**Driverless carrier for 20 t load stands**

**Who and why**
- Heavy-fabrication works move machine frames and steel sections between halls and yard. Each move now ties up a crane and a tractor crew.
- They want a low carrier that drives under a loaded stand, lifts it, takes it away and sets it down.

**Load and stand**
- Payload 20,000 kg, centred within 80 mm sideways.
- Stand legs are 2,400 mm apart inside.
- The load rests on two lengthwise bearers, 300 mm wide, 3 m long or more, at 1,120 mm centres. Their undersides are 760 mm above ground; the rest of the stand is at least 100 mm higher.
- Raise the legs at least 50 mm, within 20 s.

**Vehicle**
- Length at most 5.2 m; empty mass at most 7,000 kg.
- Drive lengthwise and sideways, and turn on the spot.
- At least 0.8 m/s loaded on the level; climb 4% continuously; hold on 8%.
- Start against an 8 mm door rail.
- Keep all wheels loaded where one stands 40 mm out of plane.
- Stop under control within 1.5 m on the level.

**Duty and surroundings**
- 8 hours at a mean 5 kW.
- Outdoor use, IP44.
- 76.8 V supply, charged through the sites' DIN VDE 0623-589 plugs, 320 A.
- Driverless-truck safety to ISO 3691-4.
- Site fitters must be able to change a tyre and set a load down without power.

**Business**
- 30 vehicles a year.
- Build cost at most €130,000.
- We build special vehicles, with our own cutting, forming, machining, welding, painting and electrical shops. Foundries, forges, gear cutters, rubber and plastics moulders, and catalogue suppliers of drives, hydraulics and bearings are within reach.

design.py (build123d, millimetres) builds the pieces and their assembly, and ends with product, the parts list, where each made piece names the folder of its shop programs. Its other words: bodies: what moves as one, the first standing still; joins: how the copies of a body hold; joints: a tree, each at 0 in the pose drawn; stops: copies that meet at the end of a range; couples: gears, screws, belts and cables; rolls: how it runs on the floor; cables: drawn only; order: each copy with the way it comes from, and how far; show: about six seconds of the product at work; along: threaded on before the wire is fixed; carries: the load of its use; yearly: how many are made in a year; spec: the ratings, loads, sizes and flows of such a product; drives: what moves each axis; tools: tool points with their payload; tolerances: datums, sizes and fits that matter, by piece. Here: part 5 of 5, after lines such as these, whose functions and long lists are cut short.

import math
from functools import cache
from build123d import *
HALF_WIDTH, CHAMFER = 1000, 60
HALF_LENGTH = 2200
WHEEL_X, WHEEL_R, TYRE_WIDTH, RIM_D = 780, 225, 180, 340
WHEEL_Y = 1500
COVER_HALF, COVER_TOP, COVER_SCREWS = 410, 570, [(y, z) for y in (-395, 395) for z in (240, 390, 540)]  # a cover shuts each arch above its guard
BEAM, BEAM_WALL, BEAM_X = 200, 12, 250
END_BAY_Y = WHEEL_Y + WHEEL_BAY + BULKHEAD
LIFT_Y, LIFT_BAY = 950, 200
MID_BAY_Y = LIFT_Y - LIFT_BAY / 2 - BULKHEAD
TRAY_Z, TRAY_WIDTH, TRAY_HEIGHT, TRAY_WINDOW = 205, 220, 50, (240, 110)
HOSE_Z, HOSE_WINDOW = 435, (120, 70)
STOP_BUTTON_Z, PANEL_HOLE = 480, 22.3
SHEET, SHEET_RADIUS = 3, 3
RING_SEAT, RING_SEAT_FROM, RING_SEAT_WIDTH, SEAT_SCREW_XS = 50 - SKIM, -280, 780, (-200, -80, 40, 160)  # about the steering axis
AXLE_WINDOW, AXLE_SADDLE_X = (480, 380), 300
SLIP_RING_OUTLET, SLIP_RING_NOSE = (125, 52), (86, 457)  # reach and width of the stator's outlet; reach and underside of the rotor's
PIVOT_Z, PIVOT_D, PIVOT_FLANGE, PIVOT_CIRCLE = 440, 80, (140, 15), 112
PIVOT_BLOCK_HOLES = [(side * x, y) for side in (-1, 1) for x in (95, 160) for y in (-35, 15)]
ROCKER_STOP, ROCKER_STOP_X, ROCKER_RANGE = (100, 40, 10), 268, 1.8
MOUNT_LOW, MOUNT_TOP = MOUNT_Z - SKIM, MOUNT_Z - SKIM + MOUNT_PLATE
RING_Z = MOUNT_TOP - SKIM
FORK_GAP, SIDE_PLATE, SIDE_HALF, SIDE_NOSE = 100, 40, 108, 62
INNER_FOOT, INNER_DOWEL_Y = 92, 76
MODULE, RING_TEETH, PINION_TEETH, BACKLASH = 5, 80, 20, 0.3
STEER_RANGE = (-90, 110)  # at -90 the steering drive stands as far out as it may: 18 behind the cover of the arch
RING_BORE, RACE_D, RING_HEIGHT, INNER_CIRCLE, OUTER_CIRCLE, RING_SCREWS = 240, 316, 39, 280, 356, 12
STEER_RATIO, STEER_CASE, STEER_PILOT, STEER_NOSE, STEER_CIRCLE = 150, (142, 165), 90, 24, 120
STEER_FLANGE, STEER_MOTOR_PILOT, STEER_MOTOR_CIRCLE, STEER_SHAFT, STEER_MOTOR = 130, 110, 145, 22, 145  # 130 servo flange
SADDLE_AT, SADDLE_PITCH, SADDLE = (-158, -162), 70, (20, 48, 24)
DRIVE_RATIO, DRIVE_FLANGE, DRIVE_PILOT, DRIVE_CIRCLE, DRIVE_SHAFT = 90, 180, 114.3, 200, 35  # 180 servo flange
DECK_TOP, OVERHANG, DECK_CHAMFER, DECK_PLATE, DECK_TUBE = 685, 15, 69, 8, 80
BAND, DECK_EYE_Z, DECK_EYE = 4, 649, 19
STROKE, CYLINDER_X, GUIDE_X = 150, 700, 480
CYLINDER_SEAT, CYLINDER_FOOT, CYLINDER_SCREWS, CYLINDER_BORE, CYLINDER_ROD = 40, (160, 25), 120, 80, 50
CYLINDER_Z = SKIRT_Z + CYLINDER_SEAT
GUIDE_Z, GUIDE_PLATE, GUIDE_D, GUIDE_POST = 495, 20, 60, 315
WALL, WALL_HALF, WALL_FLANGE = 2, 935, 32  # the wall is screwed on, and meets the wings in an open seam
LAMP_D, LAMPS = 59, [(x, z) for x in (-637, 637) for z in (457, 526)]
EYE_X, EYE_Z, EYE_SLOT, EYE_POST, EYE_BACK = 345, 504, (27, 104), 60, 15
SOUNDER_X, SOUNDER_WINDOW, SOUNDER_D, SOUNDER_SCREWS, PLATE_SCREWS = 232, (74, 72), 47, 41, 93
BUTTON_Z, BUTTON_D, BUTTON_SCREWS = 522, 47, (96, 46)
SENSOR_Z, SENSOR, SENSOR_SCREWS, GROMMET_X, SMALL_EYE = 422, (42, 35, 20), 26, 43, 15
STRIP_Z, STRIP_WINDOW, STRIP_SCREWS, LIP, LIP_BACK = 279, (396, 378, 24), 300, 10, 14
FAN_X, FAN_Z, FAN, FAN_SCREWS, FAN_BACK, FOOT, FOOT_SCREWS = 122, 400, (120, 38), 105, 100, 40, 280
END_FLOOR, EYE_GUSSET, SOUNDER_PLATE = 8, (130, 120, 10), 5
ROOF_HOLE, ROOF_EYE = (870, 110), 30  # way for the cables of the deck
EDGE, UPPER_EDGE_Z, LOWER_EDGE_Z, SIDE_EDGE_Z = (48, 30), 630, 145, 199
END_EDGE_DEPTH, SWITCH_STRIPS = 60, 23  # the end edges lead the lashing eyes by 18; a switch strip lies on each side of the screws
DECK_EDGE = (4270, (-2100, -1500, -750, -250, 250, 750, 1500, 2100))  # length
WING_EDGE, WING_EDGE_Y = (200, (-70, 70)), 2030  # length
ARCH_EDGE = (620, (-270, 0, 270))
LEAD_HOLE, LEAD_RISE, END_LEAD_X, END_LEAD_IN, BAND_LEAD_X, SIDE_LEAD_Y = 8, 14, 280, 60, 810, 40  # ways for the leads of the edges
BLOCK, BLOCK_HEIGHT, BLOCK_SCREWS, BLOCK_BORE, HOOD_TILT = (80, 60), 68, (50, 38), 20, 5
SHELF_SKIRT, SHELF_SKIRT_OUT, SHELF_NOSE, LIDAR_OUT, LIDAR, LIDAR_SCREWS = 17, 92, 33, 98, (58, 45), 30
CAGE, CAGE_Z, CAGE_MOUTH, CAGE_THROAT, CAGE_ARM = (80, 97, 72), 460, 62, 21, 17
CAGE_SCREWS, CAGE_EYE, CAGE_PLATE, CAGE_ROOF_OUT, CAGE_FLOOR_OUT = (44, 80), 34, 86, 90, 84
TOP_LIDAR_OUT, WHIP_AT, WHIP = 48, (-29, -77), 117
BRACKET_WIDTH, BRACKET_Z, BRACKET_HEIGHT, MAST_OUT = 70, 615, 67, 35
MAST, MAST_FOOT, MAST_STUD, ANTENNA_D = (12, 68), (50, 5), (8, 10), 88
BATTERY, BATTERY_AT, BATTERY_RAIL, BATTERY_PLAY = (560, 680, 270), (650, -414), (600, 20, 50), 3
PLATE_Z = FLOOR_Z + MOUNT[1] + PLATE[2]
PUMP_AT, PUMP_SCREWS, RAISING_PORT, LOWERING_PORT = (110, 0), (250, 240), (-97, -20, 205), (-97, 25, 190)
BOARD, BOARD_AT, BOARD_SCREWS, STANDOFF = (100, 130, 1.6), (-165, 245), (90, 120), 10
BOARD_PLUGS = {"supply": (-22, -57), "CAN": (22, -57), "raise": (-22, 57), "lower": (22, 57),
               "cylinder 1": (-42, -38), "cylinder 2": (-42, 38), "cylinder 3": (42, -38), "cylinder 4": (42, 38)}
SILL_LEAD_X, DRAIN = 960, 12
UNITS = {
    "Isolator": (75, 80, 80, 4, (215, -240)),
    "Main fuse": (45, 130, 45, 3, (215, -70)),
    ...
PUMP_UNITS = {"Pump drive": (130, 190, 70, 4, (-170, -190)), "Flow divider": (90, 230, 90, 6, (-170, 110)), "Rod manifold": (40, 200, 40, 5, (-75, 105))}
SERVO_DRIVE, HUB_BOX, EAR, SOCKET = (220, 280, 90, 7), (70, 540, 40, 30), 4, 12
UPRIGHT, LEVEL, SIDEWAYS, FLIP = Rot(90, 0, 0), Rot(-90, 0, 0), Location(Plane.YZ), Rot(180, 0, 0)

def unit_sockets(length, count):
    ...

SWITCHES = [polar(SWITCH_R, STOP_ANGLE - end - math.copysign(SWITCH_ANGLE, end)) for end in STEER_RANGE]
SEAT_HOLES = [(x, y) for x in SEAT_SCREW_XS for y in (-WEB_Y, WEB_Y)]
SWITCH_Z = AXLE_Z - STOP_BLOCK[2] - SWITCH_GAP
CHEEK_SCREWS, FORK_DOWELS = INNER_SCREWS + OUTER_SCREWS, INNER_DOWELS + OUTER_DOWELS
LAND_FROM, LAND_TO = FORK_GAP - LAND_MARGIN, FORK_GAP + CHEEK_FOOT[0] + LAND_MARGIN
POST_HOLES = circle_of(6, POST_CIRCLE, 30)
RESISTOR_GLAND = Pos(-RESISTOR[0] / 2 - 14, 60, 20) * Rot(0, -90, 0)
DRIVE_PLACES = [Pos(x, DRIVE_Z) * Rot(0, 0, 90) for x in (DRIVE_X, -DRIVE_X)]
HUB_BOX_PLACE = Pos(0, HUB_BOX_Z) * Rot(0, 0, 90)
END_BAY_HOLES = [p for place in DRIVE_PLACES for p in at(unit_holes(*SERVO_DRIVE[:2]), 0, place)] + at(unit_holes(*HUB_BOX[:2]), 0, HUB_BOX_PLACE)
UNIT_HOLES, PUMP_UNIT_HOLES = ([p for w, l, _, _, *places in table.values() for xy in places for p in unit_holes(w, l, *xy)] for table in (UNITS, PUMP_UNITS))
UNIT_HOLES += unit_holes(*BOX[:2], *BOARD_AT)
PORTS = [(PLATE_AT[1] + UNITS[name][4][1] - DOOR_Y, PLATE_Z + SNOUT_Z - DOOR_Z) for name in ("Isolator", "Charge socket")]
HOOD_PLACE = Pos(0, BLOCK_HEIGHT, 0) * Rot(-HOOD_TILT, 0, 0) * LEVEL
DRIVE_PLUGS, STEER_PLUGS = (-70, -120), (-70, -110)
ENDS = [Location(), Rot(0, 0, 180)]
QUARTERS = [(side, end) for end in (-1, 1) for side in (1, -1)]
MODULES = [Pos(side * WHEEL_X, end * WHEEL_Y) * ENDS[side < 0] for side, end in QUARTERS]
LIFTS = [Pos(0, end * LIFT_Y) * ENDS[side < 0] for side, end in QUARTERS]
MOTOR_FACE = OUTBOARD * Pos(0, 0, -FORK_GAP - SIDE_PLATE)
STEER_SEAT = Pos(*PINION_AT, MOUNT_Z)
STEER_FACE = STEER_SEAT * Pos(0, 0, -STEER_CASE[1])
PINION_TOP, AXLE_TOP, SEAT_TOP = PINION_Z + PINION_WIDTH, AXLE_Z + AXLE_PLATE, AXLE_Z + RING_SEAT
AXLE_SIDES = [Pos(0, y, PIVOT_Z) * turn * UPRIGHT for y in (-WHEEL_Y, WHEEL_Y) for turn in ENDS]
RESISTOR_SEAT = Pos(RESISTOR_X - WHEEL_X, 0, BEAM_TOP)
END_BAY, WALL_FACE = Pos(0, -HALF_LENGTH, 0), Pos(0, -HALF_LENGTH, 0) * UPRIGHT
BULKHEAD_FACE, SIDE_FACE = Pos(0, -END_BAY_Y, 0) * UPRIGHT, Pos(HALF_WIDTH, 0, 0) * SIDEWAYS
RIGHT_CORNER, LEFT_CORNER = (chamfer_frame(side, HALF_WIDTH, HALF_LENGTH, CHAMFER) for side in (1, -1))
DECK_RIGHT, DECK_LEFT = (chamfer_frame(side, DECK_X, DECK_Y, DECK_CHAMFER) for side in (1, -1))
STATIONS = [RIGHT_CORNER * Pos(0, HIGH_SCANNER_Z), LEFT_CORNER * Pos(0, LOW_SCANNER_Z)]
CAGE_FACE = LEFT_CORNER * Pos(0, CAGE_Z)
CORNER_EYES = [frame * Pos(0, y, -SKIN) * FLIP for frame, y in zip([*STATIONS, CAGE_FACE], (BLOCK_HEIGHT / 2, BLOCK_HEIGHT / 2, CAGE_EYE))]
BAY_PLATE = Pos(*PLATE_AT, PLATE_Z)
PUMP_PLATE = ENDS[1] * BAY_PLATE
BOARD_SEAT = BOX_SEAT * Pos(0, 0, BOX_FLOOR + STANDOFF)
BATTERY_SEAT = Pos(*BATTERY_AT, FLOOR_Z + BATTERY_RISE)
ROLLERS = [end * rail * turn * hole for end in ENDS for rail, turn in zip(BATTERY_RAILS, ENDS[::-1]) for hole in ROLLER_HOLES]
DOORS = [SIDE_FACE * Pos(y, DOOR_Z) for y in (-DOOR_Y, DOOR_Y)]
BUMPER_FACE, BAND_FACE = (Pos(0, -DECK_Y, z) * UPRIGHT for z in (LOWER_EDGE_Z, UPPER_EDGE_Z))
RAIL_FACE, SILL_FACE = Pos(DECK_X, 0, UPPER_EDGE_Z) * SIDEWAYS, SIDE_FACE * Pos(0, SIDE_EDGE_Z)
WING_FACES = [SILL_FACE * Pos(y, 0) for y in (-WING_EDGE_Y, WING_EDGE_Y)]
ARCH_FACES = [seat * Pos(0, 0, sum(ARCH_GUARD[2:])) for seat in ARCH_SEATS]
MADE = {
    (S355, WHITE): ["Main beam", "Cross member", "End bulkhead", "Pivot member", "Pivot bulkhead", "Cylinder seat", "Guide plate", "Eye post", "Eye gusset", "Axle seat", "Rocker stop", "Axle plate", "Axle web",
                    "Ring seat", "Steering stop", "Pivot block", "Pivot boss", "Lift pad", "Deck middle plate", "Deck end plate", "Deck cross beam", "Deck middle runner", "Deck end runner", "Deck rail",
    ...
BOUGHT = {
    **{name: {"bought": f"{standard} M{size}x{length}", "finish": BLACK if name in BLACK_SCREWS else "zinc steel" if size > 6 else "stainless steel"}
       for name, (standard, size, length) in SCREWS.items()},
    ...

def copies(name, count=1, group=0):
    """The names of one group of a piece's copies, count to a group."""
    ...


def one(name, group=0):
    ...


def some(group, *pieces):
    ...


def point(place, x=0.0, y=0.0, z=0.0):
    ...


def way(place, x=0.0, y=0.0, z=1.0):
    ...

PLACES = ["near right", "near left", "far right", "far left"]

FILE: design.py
BODIES = {
    "frame": [],
    "port cap": ["Port cap-1"],
    "deck": some(0, "Deck middle plate", ("Deck end plate", 2), ("Deck cross beam", 2), ("Deck middle runner", 6), ("Deck end runner", 8), ("Deck outer runner", 4), ("Deck rail", 2), ("Deck band", 2),
                 ("Deck pad", 8), ("Lift pad", 4), ("Guide post", 4), ("Post flange", 4), ("Post screw", 4 * len(POST_HOLES)), ("Cylinder rod", 4), ("Rod screw", 4), ("Antenna bracket", 2), ("Antenna mast", 2),
                 ("Mast screw", 2), ("Satellite antenna", 2), ("Deck grommet", 4), ("Deck plug", 4), ("Deck edge rail", 2), ("Deck safety edge", 2), ("Deck edge screw", 32))
    + [one(name, k) for name in ("End edge rail", "End safety edge") for k in (1, 3)],
    "rocker": some(1, "Axle plate", ("Axle web", 2), ("Ring seat", 2), ("Ring seat screw", 2 * len(SEAT_HOLES)), ("Seat dowel", 4), ("Steering stop", 2), ("Stop block screw", 4),
                   ("Slewing gear ring", 2), ("Axle ring screw", 2 * RING_SCREWS))
    + some(0, ("Pivot boss", 2), ("Pivot shim", 2), ("Pivot pin", 2), ("Pivot screw", 12), ("Pivot bearing inner ring", 2))
    + some(3, ("Cable saddle", 2), ("Saddle screw", 4)) + some(1, ("Slip ring stator", 2), ("Slip ring screw", 8)) + some(2, ("Grease nipple", 2)),
}
JOINTS = [
    {"name": "lift", "type": "slide", "on": "frame", "moves": "deck", "at": [GUIDE_X, -LIFT_Y, GUIDE_Z], "axis": [0, 0, 1], "range": [0, STROKE]},
    {"name": "rocker", "type": "hinge", "on": "frame", "moves": "rocker", "at": [0, WHEEL_Y, PIVOT_Z], "axis": [0, 1, 0], "range": [-ROCKER_RANGE, ROCKER_RANGE], "holds_by": "load"},
    {"name": "port cap", "type": "slide", "on": "frame", "moves": "port cap", "at": point(DOORS[1], *PORTS[1]), "axis": [1, 0, 0], "range": [0, 30], "loose": True,
     "holds_by": ["Port cap-1", "Switch door-1"]},
]
COUPLES = []
DRIVES = [{"joint": "lift", "by": ["Cylinder barrel-1", "Cylinder rod-1"], "rated": 235000, "peak": 300000, "speed": 10, "brake": True}]
for k, (place, module) in enumerate(zip(PLACES, MODULES)):
    fork, wheel, pinion, steer = (f"{place} {part}" for part in ("fork", "wheel", "pinion", "steering"))
    drive_rotor, steer_rotor = f"{place} traction rotor", f"{place} steering rotor"
    BODIES[fork] = some(k, "Slewing inner ring", ("Fork ring screw", RING_SCREWS), "Mounting plate", "Inner side plate", "Outer side plate", ("Fork screw", 3), ("Cheek screw", len(CHEEK_SCREWS)),
                        ("Fork dowel", 4), ("Dowel screw", 4), "Tyre guard", ("Tyre guard screw", 4), "Cable liner", "Slip ring rotor", "Lubricator",
                        ("Ring dowel", 2), ("Stop screw", 2), "Pinion guard", ("Guard screw", 2), ("Limit switch", 2), ("Switch nut", 2), "Cable saddle", ("Saddle screw", 2), "Steering reducer case",
                        ("Steering reducer screw", 4), "Steering motor stator", "Steering encoder", ("Steering motor screw", 4), "Traction motor stator", "Traction brake",
                        "Traction encoder", ("Traction motor screw", 4), "Wheel reducer case", ("Wheel reducer screw", 8), "Wheel bearing inner ring", "Stub axle", ("Stub screw", 4))
    BODIES[wheel] = some(k, "Wheel hub", "Tyre rim", "Tyre", ("Wheel screw", 8), "Wheel reducer output", "Wheel bearing outer ring")
    BODIES[pinion] = some(k, "Pinion", "Pinion washer", "Pinion screw", "Steering reducer output")
    BODIES[drive_rotor] = some(k, "Traction motor rotor", "Wheel reducer input")
    BODIES[steer_rotor] = some(k, "Steering motor rotor", "Steering reducer input")
    JOINTS += [
        {"name": steer, "type": "hinge", "on": "frame" if k < 2 else "rocker", "moves": fork, "at": point(module, 0, 0, RING_Z + 22), "axis": [0, 0, 1], "range": list(STEER_RANGE)},
        {"name": wheel, "type": "hinge", "on": fork, "moves": wheel, "at": point(module, 0, 0, WHEEL_R), "axis": [1, 0, 0]},
        {"name": pinion, "type": "hinge", "on": fork, "moves": pinion, "at": point(module * STEER_SEAT), "axis": [0, 0, 1]},
        {"name": drive_rotor, "type": "hinge", "on": fork, "moves": drive_rotor, "at": point(module * MOTOR_FACE), "axis": [1, 0, 0]},
        {"name": steer_rotor, "type": "hinge", "on": fork, "moves": steer_rotor, "at": point(module * STEER_FACE), "axis": [0, 0, 1]},
    ]
    COUPLES += [
        {"follows": pinion, "drive": steer, "ratio": RING_TEETH / PINION_TEETH, "between": some(k, "Pinion", "Slewing gear ring")},
        {"follows": steer_rotor, "drive": pinion, "ratio": STEER_RATIO, "between": some(k, "Steering reducer input", "Steering reducer output"), "unit": True},
        {"follows": drive_rotor, "drive": wheel, "ratio": DRIVE_RATIO, "between": some(k, "Wheel reducer input", "Wheel reducer output"), "unit": True},
    ]
    DRIVES += [
        {"joint": steer, "by": some(k, "Steering motor stator", "Steering motor rotor"), "rated": 2400, "peak": 4150, "speed": 30},
        {"joint": wheel, "by": some(k, "Traction motor stator", "Traction motor rotor"), "rated": 1050, "peak": 2250, "speed": 255, "brake": True},
    ]


# Joins: welds are MAG fillets, and butt welds between the plates of the deck and of the sides
# What is drilled or tapped after welding is done on the weldment with a jig and a magnetic drill; nothing is milled or bored after welding

def joined(how, firsts, seconds):
    return [[a, b, how] for a in firsts for b in seconds]


CROSS_MEMBERS, BULKHEADS = copies("Cross member", 3) + ["Pivot member-1"], ["End bulkhead-1", "Pivot bulkhead-1"]
JOINS = joined("weld", copies("Main beam", 2), CROSS_MEMBERS + BULKHEADS + ["Belly plate-1"])
JOINS += joined("weld", ["Deck middle plate-1"], copies("Deck end plate", 2) + copies("Deck middle runner", 6) + copies("Deck rail", 2))
JOINS += joined("weld", copies("Deck cross beam", 2), copies("Deck middle runner", 6) + copies("Deck rail", 2))
JOINS += joined("weld", copies("Deck end plate", 2), copies("Deck rail", 2))
JOINS += joined("weld", ["Belly plate-1"], CROSS_MEMBERS[1:3]) + [["Port collar-1", "Switch door-1", "press"]]
for e in (0, 1):
    wings, inner, members = some(e, "Right wing", "Left wing"), CROSS_MEMBERS[3 * e], CROSS_MEMBERS[2 * e:2 * e + 2]
    JOINS += joined("weld", some(e, "Cable tray"), [BULKHEADS[e], *members])
    JOINS += joined("weld", some(e, "Bay floor"), some(e, "Main beam", "Side frame", ("Battery rail", 2)) + CROSS_MEMBERS[1:3])
    JOINS += joined("weld", some(e, ("Cylinder seat", 2), ("Guide plate", 2)), members)
    JOINS += joined("weld", [BULKHEADS[e]], some(e, ("Eye post", 2), ("Eye gusset", 2), "End floor", "End roof") + wings)
    JOINS += joined("weld", wings, some(e, "End floor", "End roof") + [inner])
    JOINS += joined("weld", some(e, "Side frame"), CROSS_MEMBERS + [one("Right wing", e), one("Left wing", 1 - e)])
    JOINS += joined("weld", some(e, "Axle plate"), some(e, ("Axle web", 2)))
    JOINS += joined("weld", some(e, "Pivot boss"), some(2 + e, "Axle web"))
    JOINS += joined("weld", some(1 - e, "Main beam"), some(e, ("Rocker stop", 2)) + [one("Axle seat", e), one("Axle seat", 3 - e)])
    JOINS += joined("weld", some(e, "Axle web"), some(e, ("Axle seat", 2)))
    JOINS += joined("weld", some(e, "Deck end plate"), some(e, "Deck cross beam", "Deck band", ("Deck end runner", 4), ("Deck outer runner", 2)))
    JOINS += joined("weld", some(e, "Deck cross beam", "Deck band"), some(e, ("Deck end runner", 4), ("Deck outer runner", 2)))
    JOINS += joined("weld", some(e, "Deck cross beam"), copies("Lift pad", 2, e)) + joined("weld", some(e, "Deck band"), some(e, "Antenna bracket"))
    JOINS += joined("weld", some(e, "Corner cage"), some(e, "Cage floor", "Cage roof")) + [[*some(e, "Light strip lens", "Light strip housing"), "glue"]]
    JOINS += joined("press", some(e, "Pivot bearing outer ring"), some(e, "Pivot block")) + joined("press", copies("Deck grommet", 2, e), some(e, "Deck band"))
    hosts = some(e, "End wall", "Right wing", "Right wing", "Left wing", "Left wing", "Fan bracket")
    JOINS += [[copy, host, "press"] for copy, host in zip(some(e, ("Body grommet", 2), ("Bay grommet", 4)), hosts)]
    JOINS += joined("press", copies("Roof grommet", 2, e), some(e, "End roof")) + joined("press", copies("Drain tube", 2, e), some(e, "End floor"))
    JOINS += joined("press", copies("Window liner", 2, e), some(1 + e, "Cross member"))
    JOINS += joined("press", copies("Deck plug", 2, e), some(e, "Deck end plate")) + [[*some(e, "Wall gasket", "End roof"), "glue"]]
    JOINS += [[copy, host, "press"] for copy, host in zip(some(e, ("Service plug", 4)), some(e, "Side frame", "Side frame", ("Arch cover", 2)))]
    JOINS += [[copy, host, "press"] for copy, host in zip(some(e, ("Lead grommet", 2)), some(e, "Bay floor", "End floor"))]
for k, pad in enumerate(copies("Deck pad", 8)):
    JOINS.append([pad, "Deck middle plate-1" if 2 <= k < 6 else one("Deck end plate", k // 6), "glue"])
for k in range(4):
    JOINS += joined("weld", some(k, "Eye post"), some(k, "Eye gusset")) + joined("press", some(k, "Wheel hub"), some(k, "Wheel bearing outer ring"))
    JOINS += joined("press", some(k, ("Fork dowel", 4), ("Ring dowel", 2)), some(k, "Mounting plate")) + joined("press", some(k, ("Seat dowel", 2)), some(k, "Ring seat"))
    JOINS += [[*some(k, "Cable liner", "Mounting plate"), "glue"], [*some(k, "Guide post", "Post flange"), "press"], [*some(k, "Battery keeper", "Battery rail"), "weld"]]
    JOINS += joined("press", some(k, "Guide bush", ("Guide wiper", 2)), some(k, "Guide inner sleeve")) + [[*some(k, "Guide outer sleeve", "Guide housing"), "press"]]


# Order of assembly

UP, DOWN = [0, 0, 1], [0, 0, -1]


def put(names, direction=None, travel=0):
    return {"put": names, **({"from": direction, "travel": travel} if direction else {})}


def lead_in(names, *moves):
    """A way in of several straight moves, each a direction and a length, from the place outward."""
    return {"put": names, "path": [[round(v * length, 2) for v in direction] for direction, length in moves]}


def group(name, steps, direction, travel):
    return [{"group": name, "steps": steps}, put(["@" + name], direction, travel)]


def axle_steps(e):
    return [put(some(e, "Axle plate")), put(some(e, ("Axle web", 2)), DOWN, 50)]


def seat_steps(k):
    return [put(some(k, "Ring seat")), put(some(k, "Steering stop", ("Seat dowel", 2)), DOWN, 50), put(some(k, ("Stop block screw", 2)), UP, 70),
            put(some(2 + k, "Grease nipple"), way(MODULES[k], 1, 0, 0), 30)]


def guide_steps(k):
    return [put(some(k, "Guide housing")), put(some(k, "Guide outer sleeve", "Guide rubber", "Guide inner sleeve"), UP, 80), put(some(k, "Guide bush"), UP, 80),
            put(some(2 * k, "Guide wiper"), UP, 20), put(some(2 * k + 1, "Guide wiper"), DOWN, 20)]


def module_steps(k):
    out, inward = way(MODULES[k], 1, 0, 0), way(MODULES[k], -1, 0, 0)
    wheel_steps = [put(some(k, "Wheel hub")), put(some(k, "Wheel bearing outer ring", "Wheel bearing inner ring"), inward, 160)]
    cheek_steps = [put(some(k, "Outer side plate")), put(some(k, "Stub axle"), out, 100), put(some(k, ("Stub screw", 4)), out, 40)]
    top_steps = [put(some(k, "Mounting plate")), put(some(k, "Cable liner"), UP, 40), put(some(k, "Tyre guard"), DOWN, 20), put(some(k, ("Tyre guard screw", 4)), DOWN, 60)]
    return [
        put(some(k, "Inner side plate")), put(some(k, "Wheel reducer case", "Wheel reducer input", "Wheel reducer output"), out, 30), put(some(k, ("Wheel reducer screw", 8)), inward, 70),
        *group(f"{PLACES[k]} hub", wheel_steps, out, 160), put(some(k, "Tyre rim", "Tyre"), out, 180), put(some(k, ("Wheel screw", 8)), out, 70),
        *group(f"{PLACES[k]} cheek", cheek_steps, out, 60),
        *group(f"{PLACES[k]} top", top_steps, UP, 60), put(some(k, ("Fork screw", 3), ("Ring dowel", 2), ("Stop screw", 2)), UP, 110),
        put(some(k, ("Cheek screw", len(CHEEK_SCREWS))), DOWN, 380), put(some(k, ("Fork dowel", 4)), DOWN, 380), put(some(k, ("Dowel screw", 4)), DOWN, 380),
        put(some(k, "Steering reducer case", "Steering reducer input", "Steering reducer output"), DOWN, 450), put(some(k, ("Steering reducer screw", 4)), UP, 50),
        put(some(k, "Steering motor stator", "Steering motor rotor", "Steering encoder"), DOWN, 300), put(some(k, ("Steering motor screw", 4)), DOWN, 200),
        put(some(k, "Pinion"), UP, 40), put(some(k, "Pinion washer"), UP, 20), put(some(k, "Pinion screw"), UP, 30),
        put(some(k, "Pinion guard"), UP, 50), put(some(k, ("Guard screw", 2)), UP, 60), lead_in(some(k, "Lubricator"), (out, 20), (UP, 50)),
        put(some(k, "Slewing gear ring", "Slewing inner ring"), UP, 50), put(some(k, ("Fork ring screw", RING_SCREWS)), UP, 70),
        put(some(k, ("Limit switch", 2)), UP, 60), put(some(k, ("Switch nut", 2), "Cable saddle"), DOWN, 30), put(some(k, ("Saddle screw", 2)), DOWN, 25),
        put(some(k, "Traction motor stator", "Traction motor rotor", "Traction brake", "Traction encoder"), inward, 130), put(some(k, ("Traction motor screw", 4)), inward, 280),
    ]


def deck_steps():
    steps = [put(["Deck middle plate-1"]), put(copies("Deck end plate", 2), DOWN, 20), put(copies("Deck cross beam", 2), DOWN, 20),
             put(copies("Deck middle runner", 6) + copies("Deck end runner", 8) + copies("Deck outer runner", 4), DOWN, 100), put(copies("Deck rail", 2), DOWN, 100), put(copies("Deck band", 2), DOWN, 100),
             put(copies("Lift pad", 4), DOWN, 20)]
    steps += [put(some(e, "Antenna bracket"), way(end * DECK_LEFT), 20) for e, end in enumerate(ENDS)]
    for k, place in enumerate(PLACES):
        steps += group(f"{place} post", [put(some(k, "Post flange")), put(some(k, "Guide post"), DOWN, 80)], DOWN, 40)
    return steps + [put(copies("Post screw", 4 * len(POST_HOLES)), DOWN, 340), put(copies("Deck pad", 8), UP, 20)]


def corner_steps(e):
    steps = []
    for s, station in enumerate(STATIONS):
        k, frame = 2 * e + s, ENDS[e] * station
        tilt = way(frame * HOOD_PLACE)
        hood_steps = [put(some(k, "Corner hood")), put(some(k, "Tilted sensor body", "Tilted sensor head"), DOWN, 20), put(some(k, ("Scanner screw", 2)), tilt, 20)]
        steps += group(f"scanner station {k + 1}", [
            put(some(k, "Corner block")), put(some(k, "Corner shelf"), DOWN, 20), put(some(k, ("Shelf screw", 2)), DOWN, 30), put(some(k, "Safety scanner"), UP, 50),
            put(some(k, ("Lidar screw", 2)), DOWN, 30), *group(f"hood {k + 1}", hood_steps, tilt, 40), put(some(k, ("Hood screw", 2)), tilt, 25)], way(frame), 60)
        steps.append(lead_in(some(k, ("Block screw", 4)), (way(frame, 0, 0, -1), 150), (way(ENDS[e], 0, -1, 0), 250)))
    out = way(ENDS[e] * CAGE_FACE)
    steps += [lead_in(some(4 * e + k, "Bay grommet"), (way(ENDS[e] * eye), 150), (way(ENDS[e], 0, -1, 0), 250)) for k, eye in enumerate(CORNER_EYES)]
    cage_steps = [put(some(e, "Corner cage")), put(some(e, "Cage floor"), out, 90), put(some(e, "Cage roof"), UP, 20)]
    return steps + group(f"cage {e + 1}", cage_steps, out, 60) + [
        put(some(e, ("Cage screw", 4)), out, 100), put(some(e, "Navigation lidar"), out, 90), put(copies("Lidar screw", 2, 4 + e), DOWN, 30),
        put(some(e, "Whip antenna"), UP, 20), put(some(e, "Whip nut"), DOWN, 10), put([one("Body grommet", 2 * e + 1)], way(ENDS[e] * RIGHT_CORNER), 20)]


def end_bay_steps(e):
    out, inward = way(ENDS[e], 0, -1, 0), way(ENDS[e], 0, 1, 0)
    hood_steps = [put(some(e, "Light hood")), put(some(e, "Light strip housing", "Light strip lens"), out, 40), put(some(e, ("Strip screw", 2)), inward, 20)]
    fan_steps = [put(some(e, "Fan bracket")), put(some(e, ("Fan", 2)), inward, 20), put(some(e, ("Fan screw", 8)) + some(4 * e + 3, "Bay grommet"), out, 60)]
    wall_steps = [
        put(some(e, "End wall")), put(some(e, ("Signal lamp", 4), "Docking sensor") + [one("Body grommet", 2 * e)], out, 30),
        put(some(e, ("Lamp nut", 4), "Sounder plate", "Wireless client", ("Sensor screw", 2)), inward, 40), put(some(e, "Start button housing", "Start button cap"), inward, 40),
        put(some(e, "Sounder"), inward, 40), put(some(e, ("Wall plate screw", 4), ("Sounder screw", 4), ("Button screw", 4)), out, 20)]
    return [
        put(some(e, ("Servo drive", 2), "Field box"), out, 300), put(some(e, ("Drive screw", len(END_BAY_HOLES))), out, 300),
        *group(f"fans {e + 1}", fan_steps, out, 160), lead_in(copies("Foot screw", 2, 2 * e + 1), (UP, 20), (out, 120)),
        *group(f"light strip {e + 1}", hood_steps, out, 80), lead_in(copies("Foot screw", 2, 2 * e), (UP, 130), (out, 100)), put(some(e, ("Lashing eye", 2)), out, 50),
        put(some(e, "Wall gasket"), UP, 20), *[lead_in([tube], (UP, 90), (out, 100)) for tube in copies("Drain tube", 2, e)],
        *group(f"wall {e + 1}", wall_steps, out, 110), put(some(e, ("Wall screw", 6)), UP, 20),
        put(some(e, ("Long spacer", 2), "Short spacer"), DOWN, 20), put(some(e, "Bumper bar"), DOWN, 20), put(some(e, ("Bumper screw", 6)), DOWN, 60)]

def side_steps(e):
    side, out = way(ENDS[e], 1, 0, 0), way(ENDS[e], 0, -1, 0)
    edge_screws_here, deck_screws_here = copies("Edge screw", 23, e), copies("Deck edge screw", 16, e)
    doors = ["Side door-2", "Side door-3"] if e else ["Side door-1", "Switch door-1"]
    steps = [put(doors, side, 20), put(some(e, ("Door screw", 12)) + ([] if e else ["Port collar-1", "Port cap-1"]), side, 20),
             put(some(e, ("Arch guard", 2)), side, 20), put(some(e, ("Arch screw", 8)), side, 70),
             put(some(e, ("Arch cover", 2)), side, 70), put(some(e, ("Cover screw", 2 * len(COVER_SCREWS)), ("Service plug", 4)), side, 70)]
    steps += [put([one("End edge rail", k), one("End safety edge", k)], out, 20) for k in (2 * e, 2 * e + 1)]
    steps += [put([one(f"{name} edge rail", k), one(f"{name} safety edge", k)], side, 20) for name, k in (("Deck", e), ("Sill", e), *[(name, 2 * e + k) for name in ("Wing", "Arch") for k in (0, 1)])]
    steps += [put(edge_screws_here[:8] + deck_screws_here[:8], out, 40), put(edge_screws_here[8:] + deck_screws_here[8:], side, 40)]
    steps += [put([one("Deck grommet", 2 * e + s)], way(ENDS[e] * corner), 20) for s, corner in enumerate((DECK_RIGHT, DECK_LEFT))]
    return steps + [put(some(e, "Antenna mast"), UP, 70), put(some(e, "Mast screw"), DOWN, 20), put(some(e, "Satellite antenna"), UP, 20)]


ORDER = [put(copies("Main beam", 2)), put(CROSS_MEMBERS + BULKHEADS, UP, 220), put(["Belly plate-1"], DOWN, 40)]
for e, end in enumerate(ENDS):
    side, out = way(end, 1, 0, 0), way(end, 0, -1, 0)
    ORDER += [put(some(e, "Cable tray"), out, 1960), put(some(e, "Bay floor"), UP, 370), put(some(e, ("Battery rail", 2), ("Cylinder seat", 2), ("Guide plate", 2)), UP, 430),
              put(some(e, ("Battery keeper", 2)), UP, 330), put(some(e, ("Eye post", 2), "End floor", "End roof"), out, 30), put(some(e, ("Eye gusset", 2)), out, 260)]
ORDER += [put(copies("Axle seat", 4) + copies("Rocker stop", 4), UP, 380), *group("fixed axle", axle_steps(0), UP, 250)]
for e, end in enumerate(ENDS):
    side = way(end, 1, 0, 0)
    ORDER += [put(some(e, "Side frame"), side, 30), put([one("Right wing", e), one("Left wing", 1 - e)], side, 100)]
for e, frame in enumerate(AXLE_SIDES[2:]):
    block_steps = [put(some(e, "Pivot block")), put(some(e, "Pivot bearing outer ring", "Pivot bearing inner ring"), way(frame), 60)]
    ORDER += group(f"pivot {e + 1}", block_steps, UP, 280) + [lead_in(some(e, ("Pivot block screw", len(PIVOT_BLOCK_HOLES))), (way(frame, 0, 0, -1), 60), *([(UP, 220)] if e else [(way(frame, 0, 0, -1), 230)]))]
ORDER += group("rocker beam", axle_steps(1) + [lead_in(some(e, "Pivot boss"), (way(frame), 100), (DOWN, 200)) for e, frame in enumerate(AXLE_SIDES[2:])], UP, 250)
for e, frame in enumerate(AXLE_SIDES[2:]):
    ORDER += [lead_in(some(e, name), (way(frame), 260), (UP, 300)) for name in ("Pivot shim", "Pivot pin", ("Pivot screw", 6))]
for k, place in enumerate(PLACES):
    ORDER += group(f"{place} seat", seat_steps(k), UP, 120) + [put(some(k, ("Ring seat screw", len(SEAT_HOLES))), UP, 100)]
    ORDER += group(f"{place} module", module_steps(k), DOWN, 420) + [put(some(k, ("Axle ring screw", RING_SCREWS)), UP, 100)]
    ORDER += [put(some(k, "Slip ring stator", "Slip ring rotor"), UP, 140), put(some(k, ("Slip ring screw", 4)), UP, 40),
              lead_in(some(k, "Braking resistor"), (UP, 5), (way(MODULES[k], -1, 0, 0), 100), (UP, 220)), put(some(k, ("Resistor screw", 2)), UP, 240),
              put(some(4 + k, "Cable saddle"), UP, 50), put(some(4 + k, ("Saddle screw", 2)), UP, 60)]
for k, place in enumerate(PLACES):
    ORDER += [put(some(k, "Cylinder barrel", "Cylinder rod"), UP, 400), *group(f"{place} guide", guide_steps(k), UP, 170)]
ORDER += [put(copies("Cylinder screw", 16), UP, 420), put(copies("Service prop", 4), UP, 180),
          *[lead_in(copies("Prop screw", 2, e), (way(end, 0, 1, 0), 80), (UP, 70)) for e, end in enumerate(ENDS)],
          *[lead_in(some(k, "Battery roller"), (way(place), 40), (UP, 360)) for k, place in enumerate(ROLLERS)],
          *[lead_in(some(k, "Roller nut"), (way(place, 0, 0, -1), 25), (UP, 360)) for k, place in enumerate(ROLLERS)],
          put(copies("Rubber mount", 8), UP, 370), put(copies("Mount nut", 8), DOWN, 70), put(copies("Grease nipple", 2) + copies("Roof grommet", 4), UP, 60)]
ORDER += [lead_in(copies("Window liner", 2, e), (way(end, 0, 1, 0), 30), (UP, 200)) for e, end in enumerate(ENDS)]
ORDER += [lead_in(some(2 * e + k, "Lead grommet"), (UP, 20), *moves) for e, end in enumerate(ENDS) for k, moves in enumerate(([(UP, 350)], [(way(end, 0, -1, 0), 100)]))]
ORDER += group("electrics", [
    put(["Electrics plate-1"]), put([c for name, row in UNITS.items() for c in copies(name, len(row) - 4)] + ["Board box-1"], UP, 120),
    put(copies("Unit screw", len(UNIT_HOLES)) + copies("Standoff", 4), UP, 120), put(["Valve board-1"], UP, 120), put(copies("Board screw", 4), UP, 120),
    put(["Board box lid-1"], UP, 80), put(copies("Box screw", 4), UP, 80)], UP, 350)
ORDER += group("hydraulics", [
    put(["Pump plate-1"]), put(["Hydraulic power unit-1", "Pump drive-1", "Flow divider-1", "Rod manifold-1"], UP, 270),
    put(copies("Unit screw", len(UNIT_HOLES) + len(PUMP_UNIT_HOLES))[len(UNIT_HOLES):] + copies("Pump screw", 4), UP, 270)], UP, 350)
ORDER += [put(copies("Mount screw", 8), UP, 350)]
for e, end in enumerate(ENDS):
    side = way(end, 1, 0, 0)
    ORDER += [put(some(e, "Battery"), side, 660), put(some(e, ("Battery screw", 2)), side, 70), put(some(e, ("Battery stop screw", 2)), UP, 320), put(some(e, ("Emergency stop button", 2)), side, 50),
              put(some(e, ("Stop button nut", 2)), way(end, -1, 0, 0), 50), *corner_steps(e), *end_bay_steps(e)]
ORDER += [put(copies("Bay lid", 2), UP, 140), put(copies("Lid screw", 12), UP, 120)]
ORDER += group("deck", deck_steps(), UP, 350) + [put(copies("Rod screw", 4), UP, 150), put(copies("Deck plug", 4), UP, 40),
                                                 put(copies("Guide washer", 16), DOWN, 350), put(copies("Guide screw", 16), DOWN, 380)] + side_steps(0) + side_steps(1)


# Cables and hoses

BEND = 3.6  # radius, in diameters
HOSES = {"DN6": (12, 55), "DN10": (16, 68)}  # compact hose EN ISO 11237 R17, 21 MPa: outside diameter, and a radius over its least of 50 and 65
POWER, RETURN, SIGNAL, NETWORK, HOSE, OUTSIDE = (f"{colour} rubber" for colour in ("#d86a1c", "black", "#77797d", "#2e7d4f", "#202022", "#d9dbdf"))
HERE = Location()
TRAY_FLOOR = TRAY_Z + SHEET


def run(frame, *points, body="frame"):
    return [(body, (frame * Pos(*p)).position) for p in points]


def plug(place, length, body="frame"):
    """The end of a cable in its socket, and the corner to which it comes straight out."""
    return run(place, (0, 0, 0), (0, 0, length), body=body)


def rise(place, z):
    return plug(place, z - place.position.Z)


def socket(seat, row, k):
    _, length, height, count = row[:4]
    return seat * Pos(0, unit_sockets(length, count)[k], height + SOCKET)


def unit(name, k, copy=0):
    frame, row = (BAY_PLATE, UNITS[name]) if name in UNITS else (PUMP_PLATE, PUMP_UNITS[name])
    return socket(frame * Pos(*row[4 + copy]), row, k)


def board_plug(name):
    return BOARD_SEAT * Pos(*BOARD_PLUGS[name], BOARD[2] + 7.7)


def cable(d, finish, start, end, radius=None):
    """A cable along the corners of two runs that meet, rounded; where it passes from one body to the next, it is left free from bend to bend."""
    points, radius = start + end[::-1], radius or BEND * d
    legs = [(b - a).normalized() for (_, a), (_, b) in zip(points, points[1:])]
    through = [(*points[0], legs[0])]
    for (body, corner), (after, _), u, v in zip(points[1:], points[2:], legs, legs[1:]):
        half = math.radians(u.get_angle(v)) / 2
        if half < 0.01:
            through.append((body, corner, u))
            continue
        reach, middle = radius * math.tan(half), corner + (v - u).normalized() * radius * (1 / math.cos(half) - 1)
        through += [(body, corner - u * reach, u), (body, middle, (u + v).normalized())] + [(body, corner + v * reach, v)] * (after == body)
    through.append((*points[-1], legs[-1]))
    return {"d": d, "finish": finish, "through": [[body, [round(c, 2) for c in p], [round(c, 3) for c in u]] for body, p, u in through]}


def hose(size, start, end):
    d, radius = HOSES[size]
    return cable(d, HOSE, start, end, radius)


def pump_port(port, length):
    return plug(PUMP_PLATE * Pos(*PUMP_AT) * Pos(*port) * Rot(0, -90, 0), length)


def jumper(d, finish, a, b, z):
    return cable(d, finish, rise(a, z), rise(b, z))


def field_socket(e, k, out):
    return plug(socket(ENDS[e] * BULKHEAD_FACE * HUB_BOX_PLACE, HUB_BOX, k), out)


def drive_socket(e, side, k, out):
    """The sockets of a servo drive are counted from its inboard end."""
    return plug(socket(ENDS[e] * BULKHEAD_FACE * DRIVE_PLACES[side < 0], SERVO_DRIVE, k if side < 0 else SERVO_DRIVE[3] - 1 - k), out)


def to_tray(e, start, lane, z, tier):
    """From a socket of an end bay down to its own tier, through the bulkhead's window, and into a lane of the tray."""
    x, y, _ = (ENDS[e].inverse() * Pos(start[-1][1])).position
    return start + run(ENDS[e], (x, y, z + tier), (lane, -END_BAY_Y - 65, z + tier), (lane, -END_BAY_Y + 80, z + tier), (lane, -WHEEL_Y - 150, z))


def trunk(e, d, finish, start, lane, source, z, tier=0):
    """From an end bay along the tray, up between the main beams, and over to a unit of the right bay."""
    level = TRAY_FLOOR + d / 2 + 1
    x, y = point(ENDS[e], lane)[0], source.position.Y
    return cable(d, finish, to_tray(e, start, lane, level, tier), rise(source, z) + run(HERE, (x, y, z), (x, y, level)))


def module_cables(k):
    """Motor, encoder and switch cables: along the tray, up through the axle plate and under its saddle to the slip ring; and from its rotor over the tyre's guard.

    Neither half bends when the wheel steers. The lead of the braking resistor comes along the same tray.
    """
    (side, end), module, fork = QUARTERS[k], MODULES[k], f"{PLACES[k]} fork"
    e, hand, axle = k // 2, -side * end, "frame" if k < 2 else "rocker"
    traction = [module * MOTOR_FACE * Pos(-55, DRIVE_FLANGE / 2 + 13, z) * Rot(0, -90, 0) for z in DRIVE_PLUGS]
    steering = [module * STEER_FACE * Pos(-STEER_FLANGE / 2 - 11, -38, z) * UPRIGHT for z in STEER_PLUGS]
    switches = [module * Pos(*xy, SWITCH_Z - 55) * FLIP for xy in SWITCHES]
    switch_sockets = (12, 13) if hand > 0 else (20, 19)
    rows = [  # diameter, finish, lane in the tray, place across the bundle and over its bed, socket, end on the fork
        (15, POWER, 55, -6.5, 8, drive_socket(e, hand, 1, 60), plug(traction[0], 113.5, fork)),
        (7, NETWORK, 68, -17.5, 4, drive_socket(e, hand, 2, 80), plug(traction[1], 125, fork)),
        (11, POWER, 79, 7, 6, drive_socket(e, hand, 3, 95), plug(steering[0], 40, fork)),
        (7, NETWORK, 90, 17, 4, drive_socket(e, hand, 4, 110), plug(steering[1], 42, fork)),
        (4.5, SIGNAL, 97, 17.5, 11, field_socket(e, switch_sockets[0], 48), plug(switches[0], 20, fork)),
        (4.5, SIGNAL, 103, 12.5, 13, field_socket(e, switch_sockets[1], 48), plug(switches[1], 35, fork)),
    ]
    cables = []
    for n, (d, finish, lane, across, over, start, last) in enumerate(rows):
        level, top, low, row_y = TRAY_FLOOR + d / 2 + 4, AXLE_TOP + over, MOUNT_LOW - over - 5, SADDLE_AT[1] + across
        x, y, _ = (module.inverse() * Pos(last[-1][1])).position
        if n == 4:  # round the inner cheek, so that it stays out of the way of a change of tyre
            beside, behind = -LAND_TO - 4, INNER_FOOT + 7
            tail = [(beside, row_y, low), (beside, behind, low + 8), (-FORK_GAP, behind, low + 8), (-FORK_GAP + 40, y - 40, low + 8), (x - 70, y, low - 28)]
        elif n == 5:
            tail = [(x + 20, row_y, low), (x, y - 40, low - 41)]
        else:
            tail = [(x + 42 * (n == 3), row_y, low)] + [(x + 42 * (n == 3), y, low)] * (n > 1)
        way_in = to_tray(e, start, hand * lane, level, round(1.2 * (lane - 40))) + run(module, (lane - WHEEL_X, across, level))
        high, (reach, underside), aside = SEAT_TOP + over + 1, SLIP_RING_NOSE, -0.82 * across
        way_in += run(module, (lane - WHEEL_X, across, top), (AXLE_SADDLE_X + 50 - WHEEL_X, across, top), (RING_SEAT_FROM - 40, across, high), body=axle)
        way_on = run(module, (aside, -reach, underside + over), (aside, row_y, low), *tail, body=fork)
        cables += [cable(d, finish, way_in, run(module, (-SLIP_RING_OUTLET[0], across, high), body=axle)), cable(d, finish, way_on, last)]
    gland, lane, level = module * RESISTOR_SEAT * RESISTOR_GLAND, 23, TRAY_FLOOR + 5
    to_resistor = plug(gland, abs(gland.position.X) - lane) + run(HERE, (side * lane, gland.position.Y, level))
    return cables + [cable(8, POWER, to_tray(e, drive_socket(e, hand, 6, 45), hand * lane, level, 90), to_resistor)]


def end_bay_cables(e):
    end, wall = ENDS[e], ENDS[e] * WALL_FACE
    over_posts, box_y = EYE_Z + 50, -END_BAY_Y - HUB_BOX[2] - SOCKET

    def behind(x, z, depth, length):
        return plug(wall * Pos(x, z, -depth) * FLIP, length)

    def lead(k, d, out, device, *via):
        """From a socket of the field box, over the post of the lashing eye if the device lies beyond it."""
        x = (end.inverse() * Pos(device[0][1])).position.X
        beyond = [(math.copysign(EYE_X, x), box_y - out, over_posts + out / 6)] * (abs(x) > EYE_X)
        return cable(d, SIGNAL, field_socket(e, k, out) + run(end, *beyond, *via), device)

    cables = []
    for side, station, (edge, tilted, scanner, upper, lower, control) in zip((1, -1), STATIONS, ((0, 1, 2, 5, 6, 7), (29, 28, 27, 25, 24, 23))):
        bore = end * station * Pos(0, BLOCK_HEIGHT / 2)
        turn = (side * (HALF_WIDTH - 160), box_y - 70, over_posts)
        wing_lead = end * Pos(side * HALF_WIDTH, -WING_EDGE_Y - SIDE_LEAD_Y, SIDE_EDGE_Z + LEAD_RISE) * Rot(0, -90 * side, 0)
        cables += [
            lead(edge, 4, 20, plug(wing_lead, 50), (side * (HALF_WIDTH - 50), -END_BAY_Y - 25, over_posts)),
            lead(tilted, 3, 30, run(bore, (0, 19, BLOCK[1] + 6), (0, 6, BLOCK[1] + 6), (0, 6, -90)), turn),
            lead(scanner, 5, 40, run(bore, (0, -3, LIDAR_OUT - LIDAR[0] / 2), (0, -3, -110)), (turn[0] - 15 * side, *turn[1:])),
            lead(upper, 4, 60, behind(side * LAMPS[-1][0], LAMPS[1][1], 16, 40)),
            lead(lower, 4, 70, behind(side * LAMPS[-1][0], LAMPS[0][1], 16, 40)),
            cable(7, SIGNAL, field_socket(e, control, 130), drive_socket(e, side, 5, 130) + run(end, (side * EYE_X, box_y - 140, EYE_Z - 60))),
            lead(11 if side > 0 else 21, 4, 75, plug(wall * Pos(side * FAN_X, FAN_Z + FAN[0] / 2, -FAN_BACK - SHEET - FAN[1] / 2) * LEVEL, 20)),
        ]
    cage, whip, radio = end * CAGE_FACE, (WHIP_AT[0], CAGE[1] - 5, -WHIP_AT[1]), behind(SOUNDER_X, EYE_Z + 30, WALL + 32, 25)
    past_posts = [(-HALF_WIDTH + 170, -HALF_LENGTH + 60, over_posts), (-EYE_X, -HALF_LENGTH + 60, over_posts + 10)]
    cables += [
        lead(26, 6, 50, run(cage, (3, CAGE_EYE - 3, TOP_LIDAR_OUT - 30.5), (3, CAGE_EYE - 3, -120))),
        lead(22, 4, 110, behind(-SOUNDER_X, EYE_Z, WALL + SOUNDER_PLATE + 30, 25)),
        lead(10, 6, 110, behind(SOUNDER_X, EYE_Z - 15, WALL + 32, 25)),
        lead(16, 4, 110, behind(0, BUTTON_Z, WALL + 30, 25)),
        lead(14, 3, 120, run(wall, (SENSOR[0] / 2 + 10, SENSOR_Z, SENSOR[2] / 2 + 2), (GROMMET_X, SENSOR_Z, SENSOR[2] / 2 + 2), (GROMMET_X, SENSOR_Z, -45))),
        lead(15, 4, 35, behind(0, STRIP_Z - 2, LIP_BACK, 145)),
        lead(9, 4, 30, plug(end * BUMPER_FACE * Pos(END_LEAD_X, -LEAD_RISE) * FLIP, OVERHANG + END_LEAD_IN) + run(end, (END_LEAD_X, END_LEAD_IN - HALF_LENGTH, FAN_Z))),
        cable(3, RETURN, radio + run(end, *past_posts[::-1]),
              run(cage, whip, (whip[0], whip[1] - 11, whip[2]), (whip[0], whip[1] - 11, 12), (-4, CAGE_EYE + 4, 12), (-4, CAGE_EYE + 4, -100))),
    ]

    def deck_loop(side, shift, *points):
        """A loop that hangs under a hole of the roof, and pays out as the deck rises."""
        x, y = side * ROOF_HOLE[0] + shift, ROOF_HOLE[1] - HALF_LENGTH
        down = run(end, (x, y + 80, over_posts + 15), (x, y + 80, over_posts - 60))
        return down + run(end, (x, y + 80, FAN_Z - 60), (x, y, FAN_Z - 60), (x, y, UPPER_EDGE_Z + LEAD_RISE), *points, body="deck")

    rail_lead = end * RAIL_FACE * Pos(DECK_EDGE[1][0] + SIDE_LEAD_Y, LEAD_RISE) * FLIP
    for k, shift, place in ((3, 5, rail_lead), (4, -5, end * BAND_FACE * Pos(BAND_LEAD_X, LEAD_RISE) * FLIP)):
        cables.append(cable(4, SIGNAL, field_socket(e, k, 10 * k + 5) + run(end, (EYE_X, box_y - 10 * k - 5, over_posts + 15)) + deck_loop(1, shift), plug(place, 70, "deck")))
    antenna = run(end * DECK_LEFT, (0, BRACKET_Z + BAND + MAST[1], MAST_OUT - 11), (0, DECK_EYE_Z, MAST_OUT - 11), (0, DECK_EYE_Z, -60), body="deck")
    cables.append(cable(3, OUTSIDE, behind(SOUNDER_X - 20, EYE_Z + 30, WALL + 32, 40) + run(end, (-EYE_X, -HALF_LENGTH + 80, over_posts + 15)) + deck_loop(-1, 0), antenna))
    return cables + [
        trunk(e, 18, POWER, drive_socket(e, 1, 0, 70), 36, unit("Bus block", 5 + 3 * e), 430),
        trunk(e, 18, POWER, drive_socket(e, -1, 0, 70), -36, unit("Bus block", 4 + 5 * e), 450),
        trunk(e, 9, POWER, field_socket(e, 8, 35), 14 - 28 * e, unit("DC converter", 3 + 3 * e), 410, 88),
        trunk(e, 7, NETWORK, field_socket(e, 17, 30), 0, unit("Network switch", 3 + e), 400),
        trunk(e, 7, SIGNAL, field_socket(e, 18, 40), 28 * e - 14, unit("Safety controller", 7 + e), 415, 20),
    ]


def lift_cables(k):
    """Both hoses and the lead of a cylinder, and the lead of the stop button beside it, through the window of the cross member."""
    (side, end), valve = QUARTERS[k], LIFTS[k] * Pos(CYLINDER_X - 98, 0, CYLINDER_Z + CYLINDER_FOOT[1])
    outlet, control, button = unit("Flow divider", (4, 3, 0, 1)[k]), board_plug(f"cylinder {(3, 1, 4, 2)[k]}"), unit("Safety controller", (2, 3, 11, 12)[k])

    def through_window(x, y, z):
        return run(HERE, (side * x, end * y, z), (side * x, end * (MID_BAY_Y - 60 if side == end else 0), z))

    def from_port(x, y, z):
        port = Pos(side * (CYLINDER_X - 98), end * y, CYLINDER_Z + CYLINDER_FOOT[1] + 25) * Rot(0, -90 * side, 0)
        under_post = run(HERE, *[(side * (CYLINDER_X - 298), end * y, level) for level in (CYLINDER_Z, z)])
        return plug(port, 40) + under_post + through_window(x, y, z)

    stop = plug(Pos(side * (HALF_WIDTH - 40), end * LIFT_Y, STOP_BUTTON_Z) * Rot(0, -90 * side, 0), 60) + run(HERE, (side * (HALF_WIDTH - 160), end * (LIFT_Y - 85), HOSE_Z + 15))
    return [hose("DN6", from_port(BEAM_X, LIFT_Y - 15, HOSE_Z), rise(outlet, HOSE_Z + (25, 55, 35, 70)[k])),
            hose("DN6", from_port(BEAM_X - 28, LIFT_Y + 15, HOSE_Z + 20), rise(unit("Rod manifold", (3, 4, 1, 2)[k]), HOSE_Z + (105, 90, 135, 120)[k])),
            cable(6, SIGNAL, rise(valve * Pos(15, 0, 55), HOSE_Z - 20) + run(HERE, (side * (CYLINDER_X - 120), end * (LIFT_Y - 75), HOSE_Z - 20))
                  + through_window(BEAM_X + 25, LIFT_Y - 75, HOSE_Z - 20), rise(control, 532 + 7 * k)),
            cable(5, SIGNAL, stop + through_window(BEAM_X + 35, LIFT_Y - 85, HOSE_Z + 15), rise(button, 520 + 6 * k))]


def battery_cables(e):
    width, length, height = BATTERY
    plus, minus, management = (ENDS[e] * BATTERY_SEAT * Pos(60 - width / 2, length / 2 + 14, height - 50 - 45 * k) * LEVEL for k in range(3))
    return [cable(16, POWER, plug(plus, 60 + 30 * e), rise(unit("Main fuse", 1 + e), plus.position.Z + 10)),
            cable(16, RETURN, plug(minus, 80 + 30 * e), rise(unit("Bus block", 1 + e), minus.position.Z - 20)),
            cable(5, SIGNAL, plug(management, 22) + run(management, (-45, -25, 22)), rise(unit("Computer", e), 395))]


def sill_cable(e):
    edge = plug(ENDS[e] * SILL_FACE * Pos(SIDE_LEAD_Y, LEAD_RISE) * FLIP, HALF_WIDTH - SILL_LEAD_X)
    return cable(4, SIGNAL, edge + run(ENDS[e], (SILL_LEAD_X, SIDE_LEAD_Y, 555)), rise(unit("Safety controller", 4 + e), 505 + 45 * e))


def arch_cables(e):
    """The edge of each arch guard is plugged in series with that of its wing."""
    cables = []
    for side, arch, wing in zip((-1, 1), ARCH_FACES, WING_FACES):
        ends = [ENDS[e] * face * Pos(toward * edge[0] / 2, SWITCH_STRIPS / 2, EDGE[1] - 13) * Rot(0, 90 * toward, 0) for face, edge, toward in ((arch, ARCH_EDGE, side), (wing, WING_EDGE, -side))]
        cables.append(cable(4, RETURN, plug(ends[0], 15), plug(ends[1], 45)))
    return cables


# Rails
#   76.8 V, 315 A fuse: both packs in parallel, main fuse, isolator, two contactors in series, bus block; 70 mm2.
#     Charging, 250 A: inlet, charge contactor, isolator, main fuse. The inlet is dead until its pilot loop is closed and both packs' BMS allow it.
#     While the pilot loop is closed the safety controller keeps the main contactors open, so the carrier cannot drive; the pilots part first and drop the charge contactor.
#     A flat carrier is woken by the charger: its 24 V, 10 A on the inlet's auxiliary contacts reach the converter's second input, and so the safety controller, the computer and each BMS.
#     Four servo drives, 120 A peak each, on 2 x 25 mm2; the pump drive, 120 A peak, on 2 x 25 mm2; each has a 125 A fuse in the bus block.
#     Over 90 V, each drive's chopper switches its own 2 ohm resistor (45 A; 2 x 4 mm2 and a pair for the thermal switch): 16 kW in all for a stop, which returns 13, and 4 kW for good.
#     While the packs refuse charge, because they are full or their heaters have not yet warmed them, the carrier goes downhill at 0.5 m/s, which returns 3.9 kW.
#   24 V, 25 A: DC converter, fed from the isolator through its own 16 A fuse. Its outputs: safety controller (6 A), computer, network switch, two field boxes (6 A each).
#     It cuts off at 72 V, so that a parked carrier does not empty its packs.
# Motors, each with its encoder on a cable of its own to the same drive; these and the leads of the limit switches pass the steering axis in the module's slip ring
#   Traction motor, 60 A and 130 A peak, with its 24 V brake: first axis and brake output of the module's servo drive; 3 x 10 mm2 and a pair.
#   Steering motor, 23 A and 40 A peak: second axis of that drive; 4 x 4 mm2. Pump motor, 45 A: pump drive; 3 x 16 mm2.
# Safety
#   Four stop buttons and both sill edges go to the safety controller; scanners, other edges and limit switches reach it through the field boxes.
#   It drives the three contactor coils and, through the field boxes, safe stop 1 of the drives: they ramp down at 0.5 m/s2, then lose their torque, and the brakes close.
#   Only a loss of supply stops the carrier on its brakes: 1440 N m a wheel, 1 m/s2.
#   Its relay output feeds the valve board (3.1 A), so a stop also shuts the four holding valves. The deck lowers only while the scanners' fields are clear.
#   The divider's four pressure sensors weigh the load as it is lifted. The carrier sets down again what would put over 7800 kg on a tyre (20 t, 100 aside).
#   Without power, the hand pump behind the side door raises the deck for its props, and the brakes are released by their levers.
#   To set a load down without power, a long key opens each holding valve through a plugged hole in the side frame; the lever behind that door then lets the oil back through the divider, for as long as it is held.
# Field box of each end: four lamps, light strip, sounder, start button, two fans, docking sensor, two tilted sensors, lidar, wireless client, CAN of both drives.
# Valve board: raising and lowering valves of the power unit; holding valve and stroke encoder of each cylinder. Computer: CAN of board, pump drive and packs.
# Oil: raising port, flow divider, holding valves, piston sides. The lowering port drives the rod sides through their manifold, since the empty deck (0.6 MPa) cannot turn the divider.
#   That line has its own relief valve of 3 MPa: it pulls with 37 kN at most, and adds 1.8 MPa behind a shut holding valve, 16.2 with the heaviest load that the carrier accepts.
# A cable of several cores or a pair of wires is drawn as one strand, and its plugs, hose ends and ties are left off
PUMP_TOP = PUMP_PLATE * Pos(*PUMP_AT, 245)
CABLES = [c for k in range(4) for c in module_cables(k) + lift_cables(k)] + [c for e in (0, 1) for c in end_bay_cables(e) + battery_cables(e) + arch_cables(e) + [sill_cable(e)]] + [
    jumper(16, POWER, unit("Main fuse", 0), unit("Isolator", 0), 420),
    jumper(16, POWER, unit("Isolator", 3), unit("Contactor", 0), 460),
    jumper(16, POWER, unit("Contactor", 2), unit("Contactor", 2, 1), 410),
    jumper(16, POWER, unit("Contactor", 0, 1), unit("Bus block", 0), 432),
    jumper(16, POWER, unit("Charge socket", 0), unit("Charge contactor", 0), 440),
    jumper(16, POWER, unit("Charge contactor", 2), unit("Isolator", 1), 545),
    jumper(16, RETURN, unit("Charge socket", 3), unit("Bus block", 3), 400),
    jumper(6, POWER, unit("Charge socket", 2), unit("DC converter", 5), 500),
    jumper(5, SIGNAL, unit("Safety controller", 14), unit("Charge socket", 1), 470),
    jumper(5, SIGNAL, unit("Safety controller", 15), unit("Charge contactor", 1), 440),
    jumper(5, SIGNAL, unit("Computer", 6), unit("Flow divider", 5), 560),
    jumper(6, POWER, unit("Isolator", 2), unit("Converter fuse", 0), 475),
    jumper(6, POWER, unit("Converter fuse", 1), unit("DC converter", 0), 375),
    jumper(6, RETURN, unit("Bus block", 6), unit("DC converter", 1), 480),
    jumper(18, POWER, unit("Bus block", 7), unit("Pump drive", 0), 495),
    jumper(16, POWER, unit("Pump drive", 3), PUMP_TOP * Pos(0, -170, -15), 558),
    hose("DN10", pump_port(RAISING_PORT, 70), rise(unit("Flow divider", 2), PLATE_Z + RAISING_PORT[2])),
    hose("DN6", pump_port(LOWERING_PORT, 88), run(unit("Rod manifold", 0), (0, 0, 0))),
    jumper(5, SIGNAL, unit("Safety controller", 9), unit("Contactor", 1), 490),
    jumper(5, SIGNAL, unit("Safety controller", 1), unit("Contactor", 1, 1), 465),
    jumper(5, SIGNAL, unit("Safety controller", 6), unit("Pump drive", 1), 515),
    jumper(5, SIGNAL, unit("Computer", 2), unit("Pump drive", 2), 525),
    jumper(5, SIGNAL, unit("Computer", 3), board_plug("CAN"), 385),
    jumper(6, POWER, unit("DC converter", 2), unit("Computer", 4), 378),
    jumper(6, POWER, unit("DC converter", 7), unit("Safety controller", 0), 392),
    jumper(6, POWER, unit("DC converter", 4), unit("Network switch", 0), 385),
    jumper(6, POWER, unit("Safety controller", 13), board_plug("supply"), 402),
    jumper(6, NETWORK, unit("Network switch", 1), unit("Computer", 5), 372),
    jumper(6, NETWORK, unit("Network switch", 2), unit("Safety controller", 10), 392),
    jumper(5, SIGNAL, board_plug("raise"), PUMP_TOP, 553),
    jumper(5, SIGNAL, board_plug("lower"), PUMP_TOP * Pos(55, 0), 560),
]

product = {
    "name": "Heavy-load latent lifting AMR, 20 t",
    "yearly": 30,
    "pieces": {**{name: {"folder": name.lower().replace(" ", "_"), "material": material, "finish": finish} for (material, finish), names in MADE.items() for name in names}, **BOUGHT},
    "bodies": BODIES,
    "joins": JOINS,
    "joints": JOINTS,
    "couples": COUPLES,
    "drives": DRIVES,
    "stops": [{"joint": "lift", "at": at_end, "between": ["Cylinder rod-1", "Cylinder barrel-1"]} for at_end in (0, STROKE)]
    + [{"joint": "rocker", "at": ROCKER_RANGE, "between": ["Axle web-4", "Rocker stop-3"]}, {"joint": "rocker", "at": -ROCKER_RANGE, "between": ["Axle web-4", "Rocker stop-1"]}],
    "rolls": {"along": [0, -1, 0], "wheels": [[f"{place} wheel", one("Tyre", k)] for k, place in enumerate(PLACES)]},
    "tools": [{"on": "Deck middle plate-1", "at": [0, 0, DECK_TOP], "payload_kg": 20000}],
    "carries": [{"on": copies("Deck pad", 8), "newtons": 196200}],
    # A fork is lined up by its wheel's bearings and screwed tight; only then are its four dowel holes, 8 until now, drilled and reamed to 10 from below, through the foot and into the plate
    "tolerances": {"together": [["Mounting plate", other] for other in ("Inner side plate", "Outer side plate")]},
    "cables": CABLES,
    "order": ORDER,
    "show": [
        {"move": {"roll": 900}, "seconds": 1.2},
        {"move": {"lift": STROKE}, "seconds": 1.2},
        {"move": {f"{place} steering": 90 for place in PLACES}, "seconds": 1},
        {"move": {f"{place} steering": 0 for place in PLACES}, "seconds": 0.8},
        {"move": {"roll": 0}, "seconds": 1.2},
        {"move": {"lift": 0}, "seconds": 1},
    ],
    # The bays shed rain and spray, and drain; every electrical unit in the side bays is sealed to IP65 or better, and the charging inlet by its cap
    "spec": {"grams": 6000000, "volts": 76.8, "watts": 5000, "run_hours": 8, "ip": 44, "use": "vehicle, outdoor"},
}
